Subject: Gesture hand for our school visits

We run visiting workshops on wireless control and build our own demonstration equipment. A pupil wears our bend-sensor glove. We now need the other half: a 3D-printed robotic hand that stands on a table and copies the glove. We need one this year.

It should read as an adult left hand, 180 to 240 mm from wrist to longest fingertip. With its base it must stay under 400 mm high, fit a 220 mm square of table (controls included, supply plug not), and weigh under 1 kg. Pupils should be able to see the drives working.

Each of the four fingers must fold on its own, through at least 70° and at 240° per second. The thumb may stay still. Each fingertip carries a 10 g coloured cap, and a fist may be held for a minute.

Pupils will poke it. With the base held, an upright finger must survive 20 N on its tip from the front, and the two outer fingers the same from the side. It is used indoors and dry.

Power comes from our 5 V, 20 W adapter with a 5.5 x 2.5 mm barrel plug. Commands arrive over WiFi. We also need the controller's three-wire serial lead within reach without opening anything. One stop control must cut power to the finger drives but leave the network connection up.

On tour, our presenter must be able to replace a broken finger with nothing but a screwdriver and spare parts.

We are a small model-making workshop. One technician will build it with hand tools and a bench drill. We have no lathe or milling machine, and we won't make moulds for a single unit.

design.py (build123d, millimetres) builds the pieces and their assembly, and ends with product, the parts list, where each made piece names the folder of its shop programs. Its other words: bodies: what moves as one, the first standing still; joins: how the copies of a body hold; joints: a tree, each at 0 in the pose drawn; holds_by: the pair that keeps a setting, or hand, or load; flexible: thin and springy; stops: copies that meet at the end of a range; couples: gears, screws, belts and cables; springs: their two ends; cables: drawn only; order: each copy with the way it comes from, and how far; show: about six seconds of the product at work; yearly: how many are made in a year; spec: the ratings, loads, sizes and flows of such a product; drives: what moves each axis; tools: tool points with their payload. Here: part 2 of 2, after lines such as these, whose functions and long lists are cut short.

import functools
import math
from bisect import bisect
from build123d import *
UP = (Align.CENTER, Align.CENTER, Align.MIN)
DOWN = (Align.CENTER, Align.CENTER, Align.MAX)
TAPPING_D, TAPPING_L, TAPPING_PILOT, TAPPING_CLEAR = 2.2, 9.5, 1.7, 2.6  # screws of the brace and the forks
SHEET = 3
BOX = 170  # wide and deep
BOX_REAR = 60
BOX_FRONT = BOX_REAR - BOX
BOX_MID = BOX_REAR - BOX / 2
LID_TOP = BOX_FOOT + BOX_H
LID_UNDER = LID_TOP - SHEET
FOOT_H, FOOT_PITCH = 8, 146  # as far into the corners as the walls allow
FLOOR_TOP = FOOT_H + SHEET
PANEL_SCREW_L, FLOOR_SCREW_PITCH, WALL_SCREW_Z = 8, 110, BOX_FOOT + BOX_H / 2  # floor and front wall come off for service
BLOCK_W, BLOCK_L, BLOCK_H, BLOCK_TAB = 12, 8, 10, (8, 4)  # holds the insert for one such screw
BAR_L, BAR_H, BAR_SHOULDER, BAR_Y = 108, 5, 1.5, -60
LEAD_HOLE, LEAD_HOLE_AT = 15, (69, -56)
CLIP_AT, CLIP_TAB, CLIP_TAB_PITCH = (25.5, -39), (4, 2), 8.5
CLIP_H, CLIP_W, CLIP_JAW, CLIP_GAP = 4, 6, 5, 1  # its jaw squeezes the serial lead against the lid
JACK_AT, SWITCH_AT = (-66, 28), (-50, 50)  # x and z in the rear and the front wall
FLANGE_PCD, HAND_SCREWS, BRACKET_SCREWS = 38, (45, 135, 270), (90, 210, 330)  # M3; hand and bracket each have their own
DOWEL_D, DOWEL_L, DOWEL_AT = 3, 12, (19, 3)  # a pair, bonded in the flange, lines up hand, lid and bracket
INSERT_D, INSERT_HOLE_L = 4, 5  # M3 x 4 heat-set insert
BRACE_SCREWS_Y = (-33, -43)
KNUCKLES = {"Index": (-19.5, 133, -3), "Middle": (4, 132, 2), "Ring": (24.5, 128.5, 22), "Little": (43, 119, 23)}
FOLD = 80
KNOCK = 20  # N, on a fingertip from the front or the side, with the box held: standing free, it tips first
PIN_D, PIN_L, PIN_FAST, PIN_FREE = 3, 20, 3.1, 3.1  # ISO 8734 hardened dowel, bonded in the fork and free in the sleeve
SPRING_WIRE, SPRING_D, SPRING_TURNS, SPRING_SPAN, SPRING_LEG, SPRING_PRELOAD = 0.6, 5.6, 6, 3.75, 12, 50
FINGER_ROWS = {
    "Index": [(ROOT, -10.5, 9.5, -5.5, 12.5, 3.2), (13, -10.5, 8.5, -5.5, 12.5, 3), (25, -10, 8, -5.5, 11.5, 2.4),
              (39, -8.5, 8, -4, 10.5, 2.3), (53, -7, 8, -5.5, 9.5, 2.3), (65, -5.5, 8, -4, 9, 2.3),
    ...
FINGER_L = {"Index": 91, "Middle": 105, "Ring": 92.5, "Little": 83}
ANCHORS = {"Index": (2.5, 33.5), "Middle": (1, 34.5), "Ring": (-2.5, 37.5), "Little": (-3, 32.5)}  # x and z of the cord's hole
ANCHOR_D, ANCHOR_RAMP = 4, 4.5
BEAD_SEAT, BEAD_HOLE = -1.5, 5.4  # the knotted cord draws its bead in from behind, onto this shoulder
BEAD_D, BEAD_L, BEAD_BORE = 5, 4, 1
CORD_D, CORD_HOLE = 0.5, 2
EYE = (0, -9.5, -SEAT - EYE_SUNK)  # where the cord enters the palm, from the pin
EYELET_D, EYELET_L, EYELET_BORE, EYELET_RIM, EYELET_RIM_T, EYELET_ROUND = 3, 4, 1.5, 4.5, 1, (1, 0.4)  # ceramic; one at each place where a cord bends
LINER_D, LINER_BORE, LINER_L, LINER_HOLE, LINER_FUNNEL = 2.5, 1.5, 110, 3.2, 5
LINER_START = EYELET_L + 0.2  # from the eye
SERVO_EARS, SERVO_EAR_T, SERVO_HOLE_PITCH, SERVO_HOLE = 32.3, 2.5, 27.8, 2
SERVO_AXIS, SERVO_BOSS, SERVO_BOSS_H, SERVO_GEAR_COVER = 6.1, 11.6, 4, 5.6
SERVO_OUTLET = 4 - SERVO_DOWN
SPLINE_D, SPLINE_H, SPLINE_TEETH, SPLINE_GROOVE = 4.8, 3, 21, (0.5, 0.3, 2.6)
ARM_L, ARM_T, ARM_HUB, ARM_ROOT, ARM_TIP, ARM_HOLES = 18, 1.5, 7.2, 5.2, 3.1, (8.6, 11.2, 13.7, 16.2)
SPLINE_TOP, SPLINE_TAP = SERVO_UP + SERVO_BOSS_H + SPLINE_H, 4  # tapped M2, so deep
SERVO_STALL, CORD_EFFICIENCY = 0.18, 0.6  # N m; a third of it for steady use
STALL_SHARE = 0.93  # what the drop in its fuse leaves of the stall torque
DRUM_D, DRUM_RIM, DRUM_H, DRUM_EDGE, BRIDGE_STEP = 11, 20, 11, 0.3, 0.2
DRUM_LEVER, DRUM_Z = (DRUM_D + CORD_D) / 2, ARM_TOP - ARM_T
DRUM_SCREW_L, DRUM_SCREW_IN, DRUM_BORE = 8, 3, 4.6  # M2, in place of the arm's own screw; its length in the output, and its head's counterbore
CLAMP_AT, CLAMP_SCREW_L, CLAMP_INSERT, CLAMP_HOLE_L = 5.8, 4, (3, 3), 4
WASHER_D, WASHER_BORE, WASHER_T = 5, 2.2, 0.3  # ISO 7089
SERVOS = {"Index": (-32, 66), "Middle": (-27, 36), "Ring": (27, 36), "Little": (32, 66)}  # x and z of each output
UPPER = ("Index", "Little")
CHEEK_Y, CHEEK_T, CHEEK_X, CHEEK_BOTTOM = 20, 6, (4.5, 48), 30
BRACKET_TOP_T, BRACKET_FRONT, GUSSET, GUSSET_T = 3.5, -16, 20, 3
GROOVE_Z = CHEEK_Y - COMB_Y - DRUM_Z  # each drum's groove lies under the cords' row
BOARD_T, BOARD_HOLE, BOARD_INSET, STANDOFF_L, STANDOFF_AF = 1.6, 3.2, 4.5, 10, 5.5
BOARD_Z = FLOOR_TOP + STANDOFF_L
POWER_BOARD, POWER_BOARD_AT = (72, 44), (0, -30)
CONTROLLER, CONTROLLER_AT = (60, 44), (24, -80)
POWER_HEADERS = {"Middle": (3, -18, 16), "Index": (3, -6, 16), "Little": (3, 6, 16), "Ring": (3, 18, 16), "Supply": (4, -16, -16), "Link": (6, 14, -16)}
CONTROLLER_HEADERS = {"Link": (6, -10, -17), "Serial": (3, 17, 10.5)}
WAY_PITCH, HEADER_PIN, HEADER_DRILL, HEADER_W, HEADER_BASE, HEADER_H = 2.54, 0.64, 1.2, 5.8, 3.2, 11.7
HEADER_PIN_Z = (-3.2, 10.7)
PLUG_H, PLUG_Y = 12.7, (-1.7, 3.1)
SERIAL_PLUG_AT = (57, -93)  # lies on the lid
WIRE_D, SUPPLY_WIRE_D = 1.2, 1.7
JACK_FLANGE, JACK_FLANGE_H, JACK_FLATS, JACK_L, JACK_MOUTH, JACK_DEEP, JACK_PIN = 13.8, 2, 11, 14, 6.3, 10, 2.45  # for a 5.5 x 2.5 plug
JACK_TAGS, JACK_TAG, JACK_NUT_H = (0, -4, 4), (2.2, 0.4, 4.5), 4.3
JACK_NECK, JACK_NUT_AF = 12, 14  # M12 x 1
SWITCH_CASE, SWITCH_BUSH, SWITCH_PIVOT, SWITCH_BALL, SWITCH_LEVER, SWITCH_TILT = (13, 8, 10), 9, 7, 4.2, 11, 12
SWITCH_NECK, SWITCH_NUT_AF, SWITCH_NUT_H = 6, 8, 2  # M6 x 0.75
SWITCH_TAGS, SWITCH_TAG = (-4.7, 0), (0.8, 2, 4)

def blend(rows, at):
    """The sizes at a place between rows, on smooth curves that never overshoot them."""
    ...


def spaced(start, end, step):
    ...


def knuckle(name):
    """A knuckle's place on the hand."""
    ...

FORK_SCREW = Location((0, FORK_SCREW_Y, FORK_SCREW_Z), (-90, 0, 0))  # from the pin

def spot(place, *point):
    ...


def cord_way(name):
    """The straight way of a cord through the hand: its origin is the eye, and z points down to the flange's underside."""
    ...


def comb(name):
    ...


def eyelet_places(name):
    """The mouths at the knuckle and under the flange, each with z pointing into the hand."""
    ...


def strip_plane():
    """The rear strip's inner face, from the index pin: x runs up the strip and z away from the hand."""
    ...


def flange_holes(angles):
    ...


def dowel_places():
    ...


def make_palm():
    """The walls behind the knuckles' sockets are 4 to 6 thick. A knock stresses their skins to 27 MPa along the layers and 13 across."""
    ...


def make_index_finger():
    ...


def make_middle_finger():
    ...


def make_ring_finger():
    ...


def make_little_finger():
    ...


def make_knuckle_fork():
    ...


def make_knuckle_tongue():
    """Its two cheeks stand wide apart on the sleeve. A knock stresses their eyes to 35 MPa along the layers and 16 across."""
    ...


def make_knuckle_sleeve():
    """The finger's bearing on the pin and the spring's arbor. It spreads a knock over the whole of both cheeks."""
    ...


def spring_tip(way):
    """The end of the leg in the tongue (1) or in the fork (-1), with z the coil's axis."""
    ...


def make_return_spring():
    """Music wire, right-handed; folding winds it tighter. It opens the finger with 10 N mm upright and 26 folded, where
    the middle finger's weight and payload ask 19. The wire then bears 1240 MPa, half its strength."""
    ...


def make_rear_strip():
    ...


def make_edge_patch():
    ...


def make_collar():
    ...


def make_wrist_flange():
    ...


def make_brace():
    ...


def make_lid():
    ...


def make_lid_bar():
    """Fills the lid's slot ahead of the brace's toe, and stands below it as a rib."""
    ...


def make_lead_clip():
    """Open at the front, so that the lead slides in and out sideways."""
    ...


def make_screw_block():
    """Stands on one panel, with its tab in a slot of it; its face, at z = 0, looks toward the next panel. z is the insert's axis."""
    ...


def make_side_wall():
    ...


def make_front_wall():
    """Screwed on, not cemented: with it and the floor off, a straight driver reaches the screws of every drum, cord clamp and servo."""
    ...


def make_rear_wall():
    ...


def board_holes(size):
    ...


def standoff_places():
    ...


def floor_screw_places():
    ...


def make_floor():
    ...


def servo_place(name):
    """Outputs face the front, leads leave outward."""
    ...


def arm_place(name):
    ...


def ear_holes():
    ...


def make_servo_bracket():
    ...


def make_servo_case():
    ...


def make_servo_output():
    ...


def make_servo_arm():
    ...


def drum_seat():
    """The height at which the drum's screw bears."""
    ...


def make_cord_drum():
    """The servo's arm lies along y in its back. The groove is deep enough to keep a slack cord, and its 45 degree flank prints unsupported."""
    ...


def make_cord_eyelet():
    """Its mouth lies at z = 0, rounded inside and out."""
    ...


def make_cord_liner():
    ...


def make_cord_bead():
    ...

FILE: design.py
# ---- Electrics


def board(size, headers):
    with BuildPart() as bare:
        with BuildSketch():
            RectangleRounded(*size, 2)
            with Locations(*board_holes(size)):
                Circle(BOARD_HOLE / 2, mode=Mode.SUBTRACT)
            for ways, x, y in headers.values():
                with Locations((x, y)), GridLocations(WAY_PITCH, 0, ways, 1):
                    Circle(HEADER_DRILL / 2, mode=Mode.SUBTRACT)
        extrude(amount=BOARD_T)
    return bare.part


def make_power_board():
    return board(POWER_BOARD, POWER_HEADERS)


def make_controller():
    return board(CONTROLLER, CONTROLLER_HEADERS)


def header_place(board_at, entry):
    _, x, y = entry
    return Pos(board_at[0] + x, board_at[1] + y, BOARD_Z + BOARD_T)


def header(ways):
    """Molex KK 254 header. Its back wall keys the plug and latches over the plug's ramp."""
    back = -HEADER_W / 2
    with BuildPart() as part:
        Box(ways * WAY_PITCH, HEADER_W, HEADER_BASE, align=UP)
        with BuildSketch(Plane.YZ):
            Polygon((back, HEADER_BASE), (back + 0.6, HEADER_BASE), (back + 0.6, 8.6), (back + 1.1, 9.4), (back + 0.6, HEADER_H), (back, HEADER_H), align=None)
        extrude(amount=(ways - 1) * WAY_PITCH / 2, both=True)
        with Locations((0, 0, HEADER_PIN_Z[0])), GridLocations(WAY_PITCH, 0, ways, 1):
            Box(HEADER_PIN, HEADER_PIN, HEADER_PIN_Z[1] - HEADER_PIN_Z[0], align=UP)
    return part.part


def plug(ways):
    """Molex KK 254 crimp housing, at its height on the header."""
    back, front = PLUG_Y
    with BuildPart() as part:
        with Locations((0, (back + front) / 2, HEADER_BASE)):
            Box(ways * WAY_PITCH + 0.5, front - back, PLUG_H, align=UP)
        with BuildSketch(Plane.YZ):
            Polygon((back, 5.5), (back, 9.2), (back - 0.5, 8.4), align=None)
        extrude(amount=(ways - 1) * WAY_PITCH / 2, both=True)
        with Locations((0, 0, HEADER_BASE)), GridLocations(WAY_PITCH, 0, ways, 1):
            Box(HEADER_PIN, HEADER_PIN, 8, align=UP, mode=Mode.SUBTRACT)
        with Locations((0, 0, HEADER_BASE + PLUG_H)), GridLocations(WAY_PITCH, 0, ways, 1):
            Box(2, 2, 6, align=DOWN, mode=Mode.SUBTRACT)
    return part.part


def make_header_3():
    return header(3)


def make_header_4():
    return header(4)


def make_header_6():
    return header(6)


def make_plug_3():
    return plug(3)


def make_plug_4():
    return plug(4)


def make_plug_6():
    return plug(6)


def make_jack_body():
    with BuildPart() as body:
        Cylinder(JACK_NECK / 2, JACK_L, align=DOWN)
        Box(JACK_NECK, JACK_FLATS, 2 * JACK_L, mode=Mode.INTERSECT)  # two flats keep it from turning
        Cylinder(JACK_FLANGE / 2, JACK_FLANGE_H, align=UP)
        chamfer(body.edges().group_by(Axis.Z)[-1], 0.5)
        with Locations((0, 0, JACK_FLANGE_H)):
            Hole(JACK_MOUTH / 2, JACK_DEEP)
    return body.part


def make_jack_contacts():
    with BuildPart() as contacts:
        with Locations((0, 0, JACK_FLANGE_H - JACK_DEEP)):
            Cylinder(JACK_PIN / 2, JACK_DEEP - 1, align=UP)
        fillet(contacts.edges().group_by(Axis.Z)[-1], 0.7)
        with Locations(*[(0, y, -JACK_L) for y in JACK_TAGS]):
            Box(*JACK_TAG, align=DOWN)
    return contacts.part


def neck_nut(neck, across, height):
    with BuildPart() as nut:
        with BuildSketch():
            RegularPolygon(across / 2, 6, major_radius=False)
            Circle(neck / 2, mode=Mode.SUBTRACT)
        extrude(amount=height)
    return nut.part


def make_jack_nut():
    return neck_nut(JACK_NECK, JACK_NUT_AF, JACK_NUT_H)


def make_switch_nut():
    return neck_nut(SWITCH_NECK, SWITCH_NUT_AF, SWITCH_NUT_H)


def make_switch_body():
    with BuildPart() as body:
        Box(*SWITCH_CASE, align=DOWN)
        chamfer(body.edges().group_by(Axis.Z)[0], 0.5)
        Cylinder(SWITCH_NECK / 2, SWITCH_BUSH, align=UP)
        chamfer(body.edges().group_by(Axis.Z)[-1], 0.4)
        with Locations((0, 0, SWITCH_BUSH)):
            Hole(SWITCH_BALL / 2 + 0.05, SWITCH_BUSH - SWITCH_PIVOT + SWITCH_BALL / 2 + 0.5)
        with Locations(*[(x, 0, -SWITCH_CASE[2]) for x in SWITCH_TAGS]):
            Box(*SWITCH_TAG, align=DOWN)
    return body.part


def make_switch_lever():
    with BuildPart() as lever:
        with Locations(Location((0, 0, SWITCH_PIVOT), (0, -SWITCH_TILT, 0))):
            Sphere(SWITCH_BALL / 2)
            Cone(1, 1.5, SWITCH_LEVER, align=UP)
            with Locations((0, 0, SWITCH_LEVER)):
                Sphere(1.5)
    return lever.part


# ---- Standard parts


def screw(d, length, head, head_h, point):
    """Pan head screw with a cross recess; point is the length of a tapping screw's tip."""
    tip = (0.1 * d, point) if point else (0.38 * d, 0.12 * d)
    with BuildPart() as part:
        with BuildSketch(Plane.XZ):
            with BuildLine():
                Polyline((0.3 * head, head_h), (0, head_h), (0, -length), (tip[0], -length), (d / 2, tip[1] - length), (d / 2, 0), (head / 2, 0), (head / 2, 0.45 * head_h))
                RadiusArc((head / 2, 0.45 * head_h), (0.3 * head, head_h), -0.35 * head)
            make_face()
        revolve(axis=Axis.Z)
        with Locations((0, 0, head_h)), PolarLocations(0, 2, angular_range=180):
            Box(0.5 * head, 0.12 * head, 0.6 * head_h, align=DOWN, mode=Mode.SUBTRACT)
    return part.part


def make_flange_screw():
    return screw(3, 10, 5.6, 2.4, 0)


def make_hand_screw():
    return screw(3, 6, 5.6, 2.4, 0)


def make_floor_screw():
    return screw(3, PANEL_SCREW_L, 5.6, 2.4, 0)


def make_wall_screw():
    return make_floor_screw()


def make_clamp_screw():
    return screw(2, CLAMP_SCREW_L, 4, 1.6, 0)


def make_drum_screw():
    return screw(2, DRUM_SCREW_L, 4, 1.6, 0)


def make_clamp_washer():
    with BuildPart() as washer:
        Cylinder(WASHER_D / 2, WASHER_T, align=UP)
        Hole(WASHER_BORE / 2)
    return washer.part


def make_board_screw():
    return screw(3, 6, 5.6, 2.4, 0)


def make_servo_screw():
    return screw(2, 8, 3.8, 1.66, 1.6)


def make_tapping_screw():
    return screw(TAPPING_D, TAPPING_L, 4.2, 1.83, 1.76)


def make_standoff():
    with BuildPart() as standoff:
        Cylinder(0.58 * STANDOFF_AF, STANDOFF_L, align=UP)
        chamfer(standoff.edges().filter_by(GeomType.CIRCLE), 0.35)
        with BuildSketch():
            RegularPolygon(STANDOFF_AF / 2, 6, major_radius=False, rotation=30)
        extrude(amount=STANDOFF_L, mode=Mode.INTERSECT)
        Hole(1.5)
    return standoff.part


def heat_set_insert(d, outside, length):
    with BuildPart() as insert:
        Cylinder(outside / 2, length, align=DOWN)
        Hole(d / 2)
    return insert.part


def make_insert():
    return heat_set_insert(3, INSERT_D, INSERT_HOLE_L - 1)


def make_clamp_insert():
    return heat_set_insert(2, *CLAMP_INSERT)


def dowel(d, length):
    with BuildPart() as pin:
        Cylinder(d / 2, length, align=UP)
        chamfer(pin.edges().filter_by(GeomType.CIRCLE), 0.3)
    return pin.part


def make_knuckle_pin():
    return dowel(PIN_D, PIN_L)


def make_flange_dowel():
    return dowel(DOWEL_D, DOWEL_L)


def make_foot():
    with BuildPart() as foot:
        Cone(6.7, 8, FOOT_H, align=DOWN)
    return foot.part


# ---- Places

HAND = Pos(0, 0, LID_TOP)
JOINTS = {name: HAND * knuckle(name) for name in KNUCKLES}
FLIP = Rot(180, 0, 0)
JACK = Plane((JACK_AT[0], BOX_REAR, JACK_AT[1]), x_dir=(-1, 0, 0), z_dir=(0, 1, 0)).location
SWITCH = Plane((SWITCH_AT[0], BOX_FRONT + SHEET, SWITCH_AT[1]), x_dir=(0, 0, 1), z_dir=(0, -1, 0)).location
SERVO_HEADERS = {name: header_place(POWER_BOARD_AT, POWER_HEADERS[name]) for name in SERVOS}
SUPPLY_HEADER = header_place(POWER_BOARD_AT, POWER_HEADERS["Supply"])
SERIAL_HEADER = header_place(CONTROLLER_AT, CONTROLLER_HEADERS["Serial"])
LINK_HEADERS = [header_place(POWER_BOARD_AT, POWER_HEADERS["Link"]), header_place(CONTROLLER_AT, CONTROLLER_HEADERS["Link"])]
PLUG_TOP = HEADER_BASE + PLUG_H
SERIAL_PLUG = Location((SERIAL_PLUG_AT[0], SERIAL_PLUG_AT[1] - PLUG_TOP, LID_TOP + PLUG_Y[1]), (-90, 0, 0))
SPRING = Plane.YZ.offset(-SPRING_SPAN / 2).location  # from the pin
FLOOR_BLOCKS = [Plane((side * (BOX / 2 - SHEET), y, FLOOR_TOP + BLOCK_H / 2), x_dir=(0, side, 0), z_dir=(side, 0, 0)).location for side, y in floor_screw_places()]
WALL_BLOCKS = [Plane((side * (BOX / 2 - SHEET - BLOCK_H / 2), BOX_FRONT + SHEET, WALL_SCREW_Z), x_dir=(0, 0, side), z_dir=(0, -1, 0)).location for side in (-1, 1)]
FLANGE_INSERTS = [HAND * Pos(x, y) * FLIP for x, y in flange_holes(HAND_SCREWS + BRACKET_SCREWS)]


def drum_place(name):
    return arm_place(name) * Pos(0, 0, DRUM_Z)


def clamp_place(name):
    return drum_place(name) * Pos(CLAMP_AT, 0, DRUM_H)


def bead_place(name):
    x, z = ANCHORS[name]
    return JOINTS[name] * Location((x, BEAD_SEAT + BEAD_L, z), (90, 0, 0))


# ---- Cords and leads


def way(place, *direction):
    return spot(place, *direction) - place.position


def lip(name):
    """Where the cord leaves its finger, from the pin."""
    x, z = ANCHORS[name]
    return Vector(x, blend(FINGER_ROWS[name], z - ANCHOR_RAMP)[2] - CORD_D, z - ANCHOR_RAMP)


def winding(name):
    """The cord's places and headings on its drum: round the groove from the inner side, up the notch, and clockwise round the clamp's screw."""
    drum, clamp, side = drum_place(name), clamp_place(name), math.copysign(1, SERVOS[name][0])
    foot = spot(drum.inverse() * HAND, *comb(name))
    meets = math.degrees(math.atan2(foot.Y, foot.X) + side * math.acos(DRUM_LEVER / math.hypot(foot.X, foot.Y)))
    wrap, level = side * (-90 - meets) % 360, WASHER_T + CORD_D / 2
    groove = [drum * Rot(0, 0, meets + side * angle) for angle in spaced(0, wrap - 15, 30)]
    turn = [clamp * Rot(0, 0, angle) for angle in spaced(150, -120, -45)]
    return [*((spot(place, DRUM_LEVER, 0, GROOVE_Z), way(place, 0, side, 0)) for place in groove),
            *((spot(drum, 0, -DRUM_LEVER - CORD_D, z), way(drum, 0, 0, 1)) for z in (GROOVE_Z + 2, DRUM_H - 1)),
            (spot(drum, 1.2, 1 - DRUM_LEVER, DRUM_H + level), way(drum, 0.6, 0.8, 0)),
            *((spot(place, (WASHER_D + WASHER_BORE) / 4, 0, level), way(place, 0, -1, 0)) for place in turn)]


def cord(name):
    """From the knot in the finger, over the knuckle, through eyelet, liner and eyelet, onto the drum and into its clamp."""
    joint, liner, link = JOINTS[name], HAND * cord_way(name).location, name.lower()
    start, eye, down, foot = spot(joint, *lip(name)), liner.position, way(liner, 0, 0, 1), spot(HAND, *comb(name))
    reach, ((meets, run), *wound) = (eye - start).normalized(), winding(name)
    return {"d": CORD_D, "finish": "white plastic, braided UHMWPE", "through": [
        [link, spot(bead_place(name), 0, 0, -2), way(joint, 0, -1, 0)],
        [link, spot(bead_place(name), 0, 0, BEAD_L - 1), way(joint, 0, -1, 0)],
        [link, start, reach],
        ["frame", eye - reach, reach],
        ["frame", eye + down * EYELET_L / 2, down],
        ["frame", foot - down * EYELET_L / 2, down],
        ["frame", foot + run * 5, run],
        ["frame", meets, run],
        *([f"{link} servo", at, heading] for at, heading in wound)]}


def gearing(name, fold):
    """With the finger folded so far: the servo's swing in degrees, and the ratio of the cord's levers at knuckle and drum."""
    eye, point = Vector(EYE), lip(name).rotate(Axis.X, fold)
    drawn = (lip(name) - eye).length - (point - eye).length
    return math.degrees(drawn / DRUM_LEVER), abs(eye.cross((point - eye).normalized()).X) / DRUM_LEVER


def lead(colours, stations, d=WIRE_D):
    """Wires side by side. A station is a point, the heading there, and the step from one wire to the next."""
    return [{"d": d, "finish": f"{colour} plastic",
             "through": [["frame", Vector(at) + Vector(step) * (k - (len(colours) - 1) / 2), Vector(heading).normalized()] for at, heading, step in stations]}
            for k, colour in enumerate(colours)]


def out_of(place):
    """The first stations of a lead that leaves a plug."""
    return [(spot(place, 0, 0, z), way(place, 0, 0, 1), way(place, WAY_PITCH, 0, 0)) for z in (HEADER_PIN_Z[1], PLUG_TOP + 1)]


def into(place):
    return [(at, -heading, step) for at, heading, step in reversed(out_of(place))]


FLAT_LEAD = ("brown", "red", "orange")


def servo_lead(name):
    """Its loop lets the floor down 80, where a hand reaches the plugs."""
    (x, z), socket_at, outlet = SERVOS[name], SERVO_HEADERS[name].position, spot(servo_place(name), SERVO_AXIS - 1, 0, SERVO_OUTLET)
    side = math.copysign(1, x)
    step, wide, high = (0, 0, -side * WIRE_D), side * (BOX / 2 - 10), 76 if name in UPPER else 62
    return lead(FLAT_LEAD, [(outlet, (side, 0, 0), step), (outlet + Vector(side * 14, 0, 0), (side, 0, 0), step), ((wide, CHEEK_Y - 10, z + 8), (0, -1, 0.3), step),
                            ((wide - side * 22, socket_at.Y - 8, high), (-side, 0, 0), step), ((socket_at.X + side * 14, socket_at.Y, high), (-side, 0, 0), step),
                            *into(SERVO_HEADERS[name])])


def serial_lead():
    """From the controller in a slack loop, through the clip's jaw, and up through the lid."""
    (x, y), (hole_x, hole_y), plug_at = CLIP_AT, LEAD_HOLE_AT, SERIAL_HEADER.position
    jaw, under = y - CLIP_W / 2 - 2 * WIRE_D, LID_UNDER - CLIP_GAP / 2

    def level(at, heading):
        return at, heading, Vector(0, 0, 1).cross(Vector(heading)).normalized() * WIRE_D

    return lead(FLAT_LEAD, [
        *out_of(SERIAL_HEADER), level((plug_at.X - 12, plug_at.Y - 10, 68), (-1, -0.4, 0.5)), level((-12, plug_at.Y - 14, 78), (-1, 0.1, 0.1)),
        level((-32, jaw - 18, 86), (0, 1, 0.1)), level((-10, jaw, 92), (1, 0, 0.2)),
        level((x - CLIP_TAB_PITCH, jaw, under), (1, 0, 0)), level((x + CLIP_TAB_PITCH, jaw, under), (1, 0, 0)),
        level((hole_x - 11, hole_y + 9, 89), (1, -0.4, 0)), level((hole_x, hole_y + 2, LID_UNDER - 3), (0.1, -0.1, 1)),
        level((hole_x, hole_y + 1, LID_TOP + 1), (0, -0.3, 1)), level((hole_x - 2, hole_y - 8, LID_TOP + 6.5), (-0.3, -1, 0)), *into(SERIAL_PLUG)])


def link_lead():
    start, end = LINK_HEADERS
    return lead(("red", "black", "yellow", "green", "blue", "white"),
                [*out_of(start), ((start.position + end.position) / 2 + Vector(0, 0, 36), (0, -1, 0), (WIRE_D, 0, 0)), *into(end)])


def supply_wires():
    """Ways 1 and 2 of the supply plug go to the switch, 3 and 4 to the barrel socket."""
    wires, none = [], (0, 0, 0)
    for k, colour in enumerate(("red", "red", "red", "black")):
        start = out_of(SUPPLY_HEADER * Pos((k - 1.5) * WAY_PITCH, 0, 0))
        if k < 2:
            tag = spot(SWITCH, SWITCH_TAGS[k], 0, -SWITCH_CASE[2] - SWITCH_TAG[2])
            rest = [((-30, -48, 66 + 4 * k), (-1, 0, 0.5), none), ((-70 - 4 * k, -52, 74 + 4 * k), (-0.3, -1, -0.6), none), ((-58, -66, tag.Z), (1, -0.3, -0.3), none),
                    (tag + Vector(0, 8, 0), (0, -1, 0), none), (tag, (0, -1, 0), none)]
        else:
            tag = spot(JACK, 0, JACK_TAGS[k - 2], -JACK_L - JACK_TAG[2])
            rest = [((-32, -38 + 3 * (3 - k), 50 + 3 * k), (-1, 0.2, 0), none), ((tag.X, -18, tag.Z + 2), (0, 1, -0.4), none), (tag - Vector(0, 6, 0), (0, 1, 0), none), (tag, (0, 1, 0), none)]
        wires += lead([colour], [*start, *rest], SUPPLY_WIRE_D)
    return wires


if __name__ == "__main__":
    fork, tongue, sleeve, pin, spring = make_knuckle_fork(), make_knuckle_tongue(), make_knuckle_sleeve(), make_knuckle_pin(), make_return_spring()
    liner, eyelet, bead, drum, drum_screw = make_cord_liner(), make_cord_eyelet(), make_cord_bead(), make_cord_drum(), make_drum_screw()
    clamp_insert, clamp_washer, clamp_screw = make_clamp_insert(), make_clamp_washer(), make_clamp_screw()
    servo_case, servo_output, servo_arm, servo_screw = make_servo_case(), make_servo_output(), make_servo_arm(), make_servo_screw()
    side_wall, foot, block, floor_screw, wall_screw = make_side_wall(), make_foot(), make_screw_block(), make_floor_screw(), make_wall_screw()
    insert, flange_dowel, hand_screw, flange_screw = make_insert(), make_flange_dowel(), make_hand_screw(), make_flange_screw()
    tapping_screw, standoff, board_screw = make_tapping_screw(), make_standoff(), make_board_screw()
    header_3, header_6, plug_3, plug_6 = make_header_3(), make_header_6(), make_plug_3(), make_plug_6()
    assembly = Compound(children=[
        Pos(0, 0, LID_UNDER) * make_lid(),  # Lid-1
        *[Plane((x, BOX_MID, 0), x_dir=(0, 1, 0), z_dir=(1, 0, 0)).location * side_wall for x in (-BOX / 2, BOX / 2 - SHEET)],  # Side wall
        Location((0, BOX_FRONT + SHEET, 0), (90, 0, 0)) * make_front_wall(),  # Front wall-1
        Location((0, BOX_REAR, 0), (90, 0, 0)) * make_rear_wall(),  # Rear wall-1
        Location((0, BAR_Y + SHEET / 2, LID_TOP), (90, 0, 0)) * make_lid_bar(),  # Lid bar-1
        Pos(*CLIP_AT, LID_UNDER) * make_lead_clip(),  # Lead clip-1
        Pos(0, 0, FOOT_H) * make_floor(),  # Floor-1
        *[Pos(0, BOX_MID, FOOT_H) * place * foot for place in GridLocations(FOOT_PITCH, FOOT_PITCH, 2, 2)],  # Foot
        *[place * block for place in FLOOR_BLOCKS + WALL_BLOCKS],  # Screw block
        *[place * insert for place in FLOOR_BLOCKS + WALL_BLOCKS + FLANGE_INSERTS],  # Insert
        *[place * Pos(0, 0, SHEET) * floor_screw for place in FLOOR_BLOCKS],  # Floor screw
        *[place * Pos(0, 0, SHEET) * wall_screw for place in WALL_BLOCKS],  # Wall screw
        HAND * make_wrist_flange(),  # Wrist flange-1
        *[HAND * Pos(x, y, INSERT_HOLE_L - DOWEL_L) * flange_dowel for x, y in dowel_places()],  # Flange dowel
        *[Pos(x, y, LID_UNDER) * FLIP * hand_screw for x, y in flange_holes(HAND_SCREWS)],  # Hand screw
        *[Pos(x, y, LID_UNDER - BRACKET_TOP_T) * FLIP * flange_screw for x, y in flange_holes(BRACKET_SCREWS)],  # Flange screw
        HAND * make_collar(),  # Collar-1
        HAND * make_brace(),  # Brace-1
        *[place * tapping_screw for place in (*(joint * FORK_SCREW for joint in JOINTS.values()), *(Pos(0, y, LID_UNDER) * FLIP for y in BRACE_SCREWS_Y))],  # Tapping screw
        HAND * make_palm(),  # Palm-1
        HAND * make_edge_patch(),  # Edge patch-1
        JOINTS["Index"] * make_index_finger(),  # Index finger-1
        JOINTS["Middle"] * make_middle_finger(),  # Middle finger-1
        JOINTS["Ring"] * make_ring_finger(),  # Ring finger-1
        JOINTS["Little"] * make_little_finger(),  # Little finger-1
        JOINTS["Index"] * strip_plane().location * make_rear_strip(),  # Rear strip-1
        *[joint * fork for joint in JOINTS.values()],  # Knuckle fork
        *[joint * tongue for joint in JOINTS.values()],  # Knuckle tongue
        *[joint * Rot(0, 90, 0) * sleeve for joint in JOINTS.values()],  # Knuckle sleeve
        *[joint * Location((-PIN_L / 2, 0, 0), (0, 90, 0)) * pin for joint in JOINTS.values()],  # Knuckle pin
        *[joint * SPRING * spring for joint in JOINTS.values()],  # Return spring
        *[bead_place(name) * bead for name in KNUCKLES],  # Cord bead
        *[HAND * cord_way(name).offset(LINER_START).location * liner for name in KNUCKLES],  # Cord liner
        *[HAND * eyelet_places(name)[end] * eyelet for end in (0, 1) for name in KNUCKLES],  # Cord eyelet
        Location() * make_servo_bracket(),  # Servo bracket-1
        *[servo_place(name) * servo_case for name in SERVOS],  # Servo case
        *[arm_place(name) * servo_output for name in SERVOS],  # Servo output
        *[arm_place(name) * servo_arm for name in SERVOS],  # Servo arm
        *[drum_place(name) * drum for name in SERVOS],  # Cord drum
        *[drum_place(name) * Pos(0, 0, drum_seat()) * drum_screw for name in SERVOS],  # Drum screw
        *[clamp_place(name) * clamp_insert for name in SERVOS],  # Clamp insert
        *[clamp_place(name) * Pos(0, 0, z) * clamp_washer for z in (0, WASHER_T + CORD_D) for name in SERVOS],  # Clamp washer
        *[clamp_place(name) * Pos(0, 0, 2 * WASHER_T + CORD_D) * clamp_screw for name in SERVOS],  # Clamp screw
        *[servo_place(name) * Pos(x, 0, SERVO_EAR_T) * servo_screw for name in SERVOS for x in ear_holes()],  # Servo screw
        Pos(*POWER_BOARD_AT, BOARD_Z) * make_power_board(),  # Power board-1
        Pos(*CONTROLLER_AT, BOARD_Z) * make_controller(),  # Controller-1
        *[Pos(x, y, FLOOR_TOP) * standoff for x, y in standoff_places()],  # Standoff
        *[Pos(x, y) * place * board_screw for place in (Pos(0, 0, FOOT_H) * FLIP, Pos(0, 0, BOARD_Z + BOARD_T)) for x, y in standoff_places()],  # Board screw
        *[place * header_3 for place in (*SERVO_HEADERS.values(), SERIAL_HEADER)],  # Header 3
        *[place * plug_3 for place in (*SERVO_HEADERS.values(), SERIAL_HEADER, SERIAL_PLUG)],  # Plug 3
        SUPPLY_HEADER * make_header_4(),  # Header 4-1
        SUPPLY_HEADER * make_plug_4(),  # Plug 4-1
        *[place * header_6 for place in LINK_HEADERS],  # Header 6
        *[place * plug_6 for place in LINK_HEADERS],  # Plug 6
        JACK * make_jack_body(),  # Jack body-1
        JACK * make_jack_contacts(),  # Jack contacts-1
        JACK * Pos(0, 0, -SHEET - JACK_NUT_H) * make_jack_nut(),  # Jack nut-1
        SWITCH * make_switch_body(),  # Switch body-1
        SWITCH * make_switch_lever(),  # Switch lever-1
        SWITCH * Pos(0, 0, SHEET) * make_switch_nut(),  # Switch nut-1
    ])


# ---- Product

DIGITS = list(enumerate(KNUCKLES, 1))
AMBER, WHITE, BLACK = "#b45c00 clear plastic", "#ecebe4 plastic", "black plastic"
SERVO = "hobby servo micro 13 g, metal gears, 0.18 N m"
SOCKET = "DC barrel socket, panel 5.5 x 2.5, M12, 24 V 5 A"
TOGGLE = "miniature toggle switch, SPST on-off, M6 x 0.75 bush, 5 A 28 V DC, light action 2 N"  # the box lifts at 3.6 N on its lever
DRIVEN = ("Servo output", "Servo arm", "Cord drum", "Drum screw", "Clamp insert", "Clamp washer", "Clamp screw")  # what turns with each servo
WALLS = ["Side wall-1", "Side wall-2", "Rear wall-1"]  # the cemented ones
POWER_SOCKETS, CONTROLLER_SOCKETS = [*(f"Header 3-{k}" for k, _ in DIGITS), "Header 4-1", "Header 6-1"], ["Header 3-5", "Header 6-2"]


def made(material, finish, *names):
    return {name: {"folder": name.lower().replace(" ", "_"), "material": material, "finish": finish} for name in names}


def bought(name, material, finish, grams, **more):
    return {"bought": name, "material": material, "finish": finish, "grams": grams, **more}


def thread(male, d, pitch, start, end):
    return {"male": male, "d": d, "pitch": pitch, "from": [0, 0, start], "to": [0, 0, end]}


def copies(name, first, last):
    return [f"{name}-{k}" for k in range(first, last + 1)]


def put(names, direction, travel):
    return {"put": [names] if isinstance(names, str) else names, "from": direction, "travel": travel}


def finger_steps(k, name):
    """The sleeve shuts the spring in the tongue. The fork takes its free leg with the tongue tilted back, which winds it up as it swings upright."""
    joint = JOINTS[name]
    up, across = way(joint, 0, 0, 1), way(joint, 1, 0, 0)
    return [{"group": name.lower(), "steps": [
        {"put": [f"Knuckle fork-{k}"]},
        {"group": f"{name.lower()} tongue", "steps": [{"put": [f"Knuckle tongue-{k}"]}, put(f"Return spring-{k}", -up, 20), put(f"Knuckle sleeve-{k}", across, 15)]},
        put(f"@{name.lower()} tongue", up, 20), put(f"Knuckle pin-{k}", across, 25),
        put(f"{name} finger-1", up, 15), put(f"Cord bead-{k}", BEHIND, 20)]},
        put(f"@{name.lower()}", up, 20), put(f"Tapping screw-{k}", BEHIND, 15)]


def servo_step(k, name):
    return {"put": [f"Servo case-{k}", f"Servo output-{k}"], "path": [[0, 0, 15], [0, -60, 0]] if name in UPPER else [[0, 0, -25]]}


def drum_steps(k):
    """The clamp's screw is left two turns loose, so that it keeps its washers."""
    return [{"group": f"drum {k}", "steps": [
        {"put": [f"Cord drum-{k}"]}, *(put(copy, AHEAD, 10) for copy in (f"Clamp insert-{k}", f"Clamp washer-{k}", f"Clamp washer-{k + 4}", f"Clamp screw-{k}"))]},
        put(f"Servo arm-{k}", AHEAD, 40), put(f"@drum {k}", AHEAD, 40), put(f"Drum screw-{k}", AHEAD, 40)]


def block_group(k):
    return {"group": f"block {k}", "steps": [{"put": [f"Screw block-{k}"]}, put(f"Insert-{k}", way((FLOOR_BLOCKS + WALL_BLOCKS)[k - 1], 0, 0, 1), 10)]}


def gesture(closed, seconds=0.8):
    return {"move": {name.lower(): FOLD * (name in closed) for name in KNUCKLES}, "seconds": seconds}


ABOVE, BELOW, AHEAD, BEHIND, LEFT, RIGHT = [0, 0, 1], [0, 0, -1], [0, -1, 0], [0, 1, 0], [-1, 0, 0], [1, 0, 0]
LEVER = way(SWITCH * Rot(0, -SWITCH_TILT, 0), 0, 0, 1)

TORQUE = {name: SERVO_STALL * CORD_EFFICIENCY * min(gearing(name, fold)[1] for fold in range(FOLD + 1)) for name in KNUCKLES}  # the least over the stroke

product = {
    "name": "Gesture-copying printed hand",
    "yearly": 1,
    "pieces": {
        **made("PLA", WHITE, "Palm", "Index finger", "Middle finger", "Ring finger", "Little finger", "Brace", "Lead clip"),
        **made("PLA", "#7a4a18 plastic", "Servo bracket", "Screw block"),
        **made("PETG", "#7a4a18 plastic", "Cord drum"),
        **made("PLA", BLACK, "Collar", "Edge patch"),
        **made("PLA", "#3a3838 plastic", "Knuckle fork", "Knuckle tongue"),
        **made("brass C260", "brass", "Knuckle sleeve"),
        **made("PLA", "#6e6c6e plastic", "Wrist flange"),
        **made("acrylic", AMBER, "Lid", "Side wall", "Front wall", "Rear wall", "Floor"),
        **made("acrylic", "#d2500a plastic", "Lid bar"),
        **made("rubber NR", "black rubber", "Rear strip"),
        **made("FR4", "green", "Power board", "Controller"),
        "Return spring": {"folder": "return_spring", "material": "spring steel", "finish": "steel", "flexible": True},
        "Knuckle pin": bought(f"hardened dowel pin {PIN_D} m6 x {PIN_L}, steel, ISO 8734", "hardened steel, 60 HRC", "blackened steel", 1.11),
        "Flange dowel": {"bought": f"ISO2338 {DOWEL_D}x{DOWEL_L}"},
        "Cord eyelet": bought(f"flanged ceramic thread eyelet {EYELET_D} x {EYELET_L}, bore {EYELET_BORE}, polished", "alumina ceramic", "white ceramic", 0.1),
        "Drum screw": {"bought": f"ISO7045 M2x{DRUM_SCREW_L}"},
        "Clamp insert": {"bought": f"INSERT M2x{CLAMP_INSERT[1]}"},
        "Clamp washer": {"bought": "ISO7089 M2"},
        "Clamp screw": {"bought": f"ISO7045 M2x{CLAMP_SCREW_L}"},
        "Cord liner": bought(f"PTFE tube {LINER_D} x {LINER_BORE}, {LINER_L} long", "PTFE", "white plastic", 0.78),
        "Cord bead": bought(f"cylinder bead {BEAD_D} x {BEAD_L}, bore {BEAD_BORE}, knotted on the cord", "acrylic", BLACK, 0.09),
        "Servo case": bought(SERVO, "pa6, glass-filled", "#1f3f9a plastic", 12.4),
        "Servo output": bought(SERVO, "brass", "brass", 0.6, threads=[thread(False, 2, 0.4, SPLINE_TOP, SPLINE_TOP - SPLINE_TAP)]),
        "Servo arm": bought(f"single servo arm {ARM_L} long, for a {SPLINE_TEETH}-tooth {SPLINE_D} spline, without its screw", "pom", "white plastic", 0.4),
        "Servo screw": {"bought": "TAPPING 2x8"},
        "Tapping screw": {"bought": f"TAPPING {TAPPING_D}x{TAPPING_L}"},
        "Flange screw": {"bought": "ISO7045 M3x10"},
        "Insert": {"bought": "INSERT M3x4"},
        "Hand screw": {"bought": "ISO7045 M3x6"},
        "Floor screw": {"bought": f"ISO7045 M3x{PANEL_SCREW_L}"},
        "Wall screw": {"bought": f"ISO7045 M3x{PANEL_SCREW_L}"},
        "Board screw": {"bought": "ISO7045 M3x6"},
        "Standoff": bought(f"hexagon standoff M3 x {STANDOFF_L}, female-female, 5.5 across flats, brass", "brass", "brass", 1.7,
                           threads=[thread(False, 3, 0.5, 0, STANDOFF_L / 2), thread(False, 3, 0.5, STANDOFF_L, STANDOFF_L / 2)]),
        "Foot": {"bought": f"FOOT 16x{FOOT_H}"},
        **{f"Header {n}": bought(f"Molex KK 254 header, {n} ways, friction lock, 4 A", "tinned brass pins in nylon", "white plastic", round(0.13 * n, 2)) for n in (3, 4, 6)},
        **{f"Plug {n}": bought(f"Molex KK 254 crimp plug, {n} ways, keyed, 4 A", "tinned brass contacts in nylon", "white plastic", round(0.2 * n, 2)) for n in (3, 4, 6)},
        "Jack body": bought(SOCKET, "pa6, glass-filled", BLACK, 2.01, threads=[thread(True, JACK_NECK, 1, -JACK_L, 0)]),
        "Jack contacts": bought(SOCKET, "brass, nickel-plated", "nickel", 0.55),
        "Jack nut": bought("panel nut M12 x 1, of the barrel socket", "brass, nickel-plated", "nickel", 2.07, threads=[thread(False, JACK_NECK, 1, 0, JACK_NUT_H)]),
        "Switch body": bought(TOGGLE, "thermoset plastic", "#2050b0 plastic", 3.4, threads=[thread(True, SWITCH_NECK, 0.75, 0.5, SWITCH_BUSH)]),
        "Switch lever": bought(TOGGLE, "brass", "chrome", 0.8),
        "Switch nut": bought("panel nut M6 x 0.75, of the toggle switch", "brass, nickel-plated", "nickel", 0.4, threads=[thread(False, SWITCH_NECK, 0.75, 0, SWITCH_NUT_H)]),
    },
    "bodies": {
        "frame": [],
        **{name.lower(): [f"{name} finger-1", f"Knuckle tongue-{k}", f"Knuckle sleeve-{k}", f"Cord bead-{k}", *["Rear strip-1"] * (name == "Index")] for k, name in DIGITS},
        **{f"{name.lower()} servo": [*(f"{piece}-{k}" for piece in DRIVEN), f"Clamp washer-{k + 4}"] for k, name in DIGITS},
        "switch": ["Switch lever-1"],
    },
    "joins": [
        *[["Lid-1", piece, "glue"] for piece in (*WALLS, "Lid bar-1", "Lead clip-1")],  # acrylic cement; epoxy wherever PLA is glued
        *[[side, "Rear wall-1", "glue"] for side in WALLS[:2]],
        *[[block, panel, "glue"] for block, panel in zip(copies("Screw block", 1, 6), ["Floor-1"] * 4 + WALLS[:2])],
        *[[foot, "Floor-1", "glue"] for foot in copies("Foot", 1, 4)],  # self-adhesive
        # The inserts are knurled and melted in
        *[[insert, host, "press"] for insert, host in zip(copies("Insert", 1, 12), copies("Screw block", 1, 6) + ["Wrist flange-1"] * 6)],
        *[[f"Clamp insert-{k}", f"Cord drum-{k}", "press"] for k, _ in DIGITS],
        *[[piece, "Wrist flange-1", "glue"] for piece in copies("Flange dowel", 1, 2) + copies("Cord eyelet", 5, 8)],
        *[[eyelet, "Palm-1", "glue"] for eyelet in copies("Cord eyelet", 1, 4)],  # each shuts its liner in
        *[["Palm-1", piece, "glue"] for piece in ("Wrist flange-1", "Collar-1", "Edge patch-1")],
        *[[f"Knuckle pin-{k}", f"Knuckle fork-{k}", "glue"] for k, _ in DIGITS],
        *[[piece, f"Knuckle tongue-{k}", "glue"] for k, name in DIGITS for piece in (f"{name} finger-1", f"Knuckle sleeve-{k}")],
        ["Rear strip-1", "Index finger-1", "glue"],
        *[[socket_copy, "Power board-1", "solder"] for socket_copy in POWER_SOCKETS],
        *[[socket_copy, "Controller-1", "solder"] for socket_copy in CONTROLLER_SOCKETS],
        *[[socket_copy.replace("Header", "Plug"), socket_copy, "snap"] for socket_copy in POWER_SOCKETS + CONTROLLER_SOCKETS],
        ["Plug 3-6", "Lid-1", "rests"],
    ],
    "joints": [
        *[{"name": name.lower(), "type": "hinge", "on": "frame", "moves": name.lower(), "at": joint.position, "axis": way(joint, 1, 0, 0), "range": [0, FOLD]}
          for name, joint in JOINTS.items()],
        *[{"name": f"{name.lower()} servo", "type": "hinge", "on": "frame", "moves": f"{name.lower()} servo", "at": servo_place(name).position,
           "axis": [0, -math.copysign(1, x), 0]} for name, (x, _) in SERVOS.items()],
        {"name": "switch", "type": "hinge", "on": "frame", "moves": "switch", "at": spot(SWITCH, 0, 0, SWITCH_PIVOT), "axis": way(SWITCH, 0, 1, 0),
         "range": [0, 2 * SWITCH_TILT], "holds_by": ["Switch lever-1", "Switch body-1"]},
    ],
    "stops": [{"joint": name.lower(), "at": 0, "between": [f"Knuckle tongue-{k}", f"Knuckle fork-{k}"]} for k, name in DIGITS],
    # Each drum winds in 13.9 of cord over 139 of the servo's 180 degrees, and 0.5 more for the cord's stretch at rated torque.
    # The other 3.6 are left to trim out slack and creep. The ratio is the mean over the stroke
    "couples": [{"follows": f"{name.lower()} servo", "drive": name.lower(), "ratio": round(gearing(name, FOLD)[0] / FOLD, 2), "cable": True} for name in KNUCKLES],
    "springs": [{"copy": f"Return spring-{k}", "from": ["frame", spot(JOINTS[name] * SPRING, *spring_tip(-1))],
                 "to": [name.lower(), spot(JOINTS[name] * SPRING, *spring_tip(1))]} for k, name in DIGITS],
    # The torques are the cord's at the knuckle, at the weakest place of the stroke, and only close the finger.
    # The spring, which opens it again, takes 0.010 to 0.026 N m of them.
    "drives": [{"joint": name.lower(), "by": [f"Servo case-{k}", f"Servo output-{k}"], "rated": round(TORQUE[name] / 3, 3), "peak": round(TORQUE[name] * STALL_SHARE, 3),
                "speed": 240, "brake": False} for k, name in DIGITS],
    "tools": [{"on": f"{name} finger-1", "at": spot(JOINTS[name], 0, 0, FINGER_L[name]), "payload_kg": 0.01} for name in KNUCKLES],
    # Supply: a 5 V 4 A adapter, through the barrel socket, the supply plug and a 3.15 A fuse on the power board.
    #   Two MOSFETs behind the fuse stay open for a reversed adapter or one over 6 V, and charge the 1000 uF buffer softly.
    # Servo rail, 5 V 2.9 A with all four stalled: from the buffer through the toggle switch, which is the stop, to four 3-way plugs.
    #   Each plug has a resettable fuse that holds 0.3 A and trips at 0.6, so a stalled servo (0.72 A) is cut off before it heats.
    #   Each servo holds its own driver and potentiometer; its flat lead carries ground, 5 V and the pulse.
    # Logic rail, 4.7 V 0.3 A, ahead of the switch and behind a diode with 470 uF of its own: over the 6-way link to the controller,
    #   whose low-dropout regulator makes 3.3 V for its ESP8266.
    #   GPIO 14, 12, 13 and 4 send the pulses back over the link for the middle, index, little and ring fingers.
    # The flat lead through the lid is the controller's serial port. Commands from the glove arrive by WiFi.
    # Each servo's own plug is cut off for a keyed one. The cord's sealed knot behind each bead and its hitch behind each clamp are left out
    "cables": [*map(cord, KNUCKLES), *(wire for name in SERVOS for wire in servo_lead(name)), *link_lead(), *serial_lead(), *supply_wires()],
    "order": [
        {"put": ["Lid-1"]}, put("Side wall-1", LEFT, 20), put("Side wall-2", RIGHT, 20), put("Rear wall-1", BEHIND, 20),
        *[step for k, side in ((5, 1), (6, -1)) for step in (block_group(k), {"put": [f"@block {k}"], "path": [[side * 2 * SHEET, 0, 0], [0, -30, 0]]})],
        put(["Lid bar-1", "Lead clip-1"], BELOW, 110),
        put(["Jack body-1", "Jack contacts-1"], BEHIND, 30), {"put": ["Jack nut-1"], "path": [[0, -25, 0], [0, 0, -50]]},
        {"group": "hand", "steps": [
            {"put": ["Palm-1"]}, put("Collar-1", BELOW, 30), put("Wrist flange-1", BELOW, 25), put(copies("Insert", 7, 12), BELOW, 10),
            *[put(f"Cord eyelet-{k + 4}", cord_way(name).z_dir, 10) for k, name in DIGITS], put(copies("Flange dowel", 1, 2), BELOW, 15),
            *[put(f"Cord liner-{k}", -cord_way(name).z_dir, LINER_L + 15) for k, name in DIGITS],
            *[put(f"Cord eyelet-{k}", -cord_way(name).z_dir, 10) for k, name in DIGITS], put("Edge patch-1", RIGHT, 25),
            *[step for k, name in DIGITS for step in finger_steps(k, name)], put("Rear strip-1", way(JOINTS["Index"] * strip_plane().location, 0, 0, 1), 8)]},
        put("@hand", ABOVE, 20), put(copies("Hand screw", 1, 3), BELOW, 110),
        {"group": "servos", "steps": [
            {"put": ["Servo bracket-1"]}, *[servo_step(k, name) for k, name in DIGITS], put(copies("Servo screw", 1, 8), AHEAD, 50),
            *[step for k, _ in DIGITS for step in drum_steps(k)]]},
        put("@servos", BELOW, 110), put(copies("Flange screw", 1, 3), BELOW, 110),
        # Each cord is threaded down, laid round its drum and its clamp's screw, drawn taut, and clamped from the open front with 0.1 N m,
        # the drum held by the servo's arm. The washers then grip it with 50 N, where a stalled servo pulls 31 N.
        put("Brace-1", AHEAD, 30), put(copies("Tapping screw", 5, 6), BELOW, 110),
        {"group": "floor", "steps": [
            {"put": ["Floor-1"]}, put(copies("Standoff", 1, 8), ABOVE, 10), put(copies("Board screw", 1, 8), BELOW, 10),
            {"group": "power board", "steps": [{"put": ["Power board-1"]}, put(POWER_SOCKETS, ABOVE, 10)]}, put("@power board", ABOVE, 20),
            {"group": "controller", "steps": [{"put": ["Controller-1"]}, put(CONTROLLER_SOCKETS, ABOVE, 10)]}, put("@controller", ABOVE, 20),
            put(copies("Board screw", 9, 16), ABOVE, 25),
            # The leads hang from the box and are plugged in with the floor held just under it
            put([name.replace("Header", "Plug") for name in POWER_SOCKETS + CONTROLLER_SOCKETS], ABOVE, 20),
            *[step for k in range(1, 5) for step in (block_group(k), put(f"@block {k}", ABOVE, 15))], put(copies("Foot", 1, 4), BELOW, 10)]},
        put("@floor", BELOW, 50), put(copies("Floor screw", 1, 2), LEFT, 20), put(copies("Floor screw", 3, 4), RIGHT, 20),
        {"group": "front", "steps": [
            {"put": ["Front wall-1"]}, {"put": ["Switch body-1", "Switch lever-1"], "path": [[0, SWITCH_BUSH + 0.5, 0], -20 * LEVER]},
            {"put": ["Switch nut-1"], "path": [[0, -6.5, 0], 15 * LEVER]}]},
        put("@front", AHEAD, 30), put(copies("Wall screw", 1, 2), AHEAD, 20), put("Plug 3-6", ABOVE, 10),
    ],
    "show": [
        {"move": {"switch": 2 * SWITCH_TILT}, "seconds": 0.4},
        gesture(("Index", "Middle", "Ring", "Little")),
        gesture(("Middle", "Ring", "Little")), gesture(("Ring", "Little")), gesture(("Little",)), gesture(()),
        gesture(("Middle", "Ring")), gesture(()),
    ],
    "spec": {"grams": 830, "volts": 5, "watts": 20,
             "loads": [{"on": f"{name} finger-1", "newtons": KNOCK, "way": direction, "at": spot(JOINTS[name], 0, 0, FINGER_L[name] - 5)}
                       for name, direction in [*((name, BEHIND) for name in KNUCKLES), ("Index", RIGHT), ("Little", LEFT)]]},
}
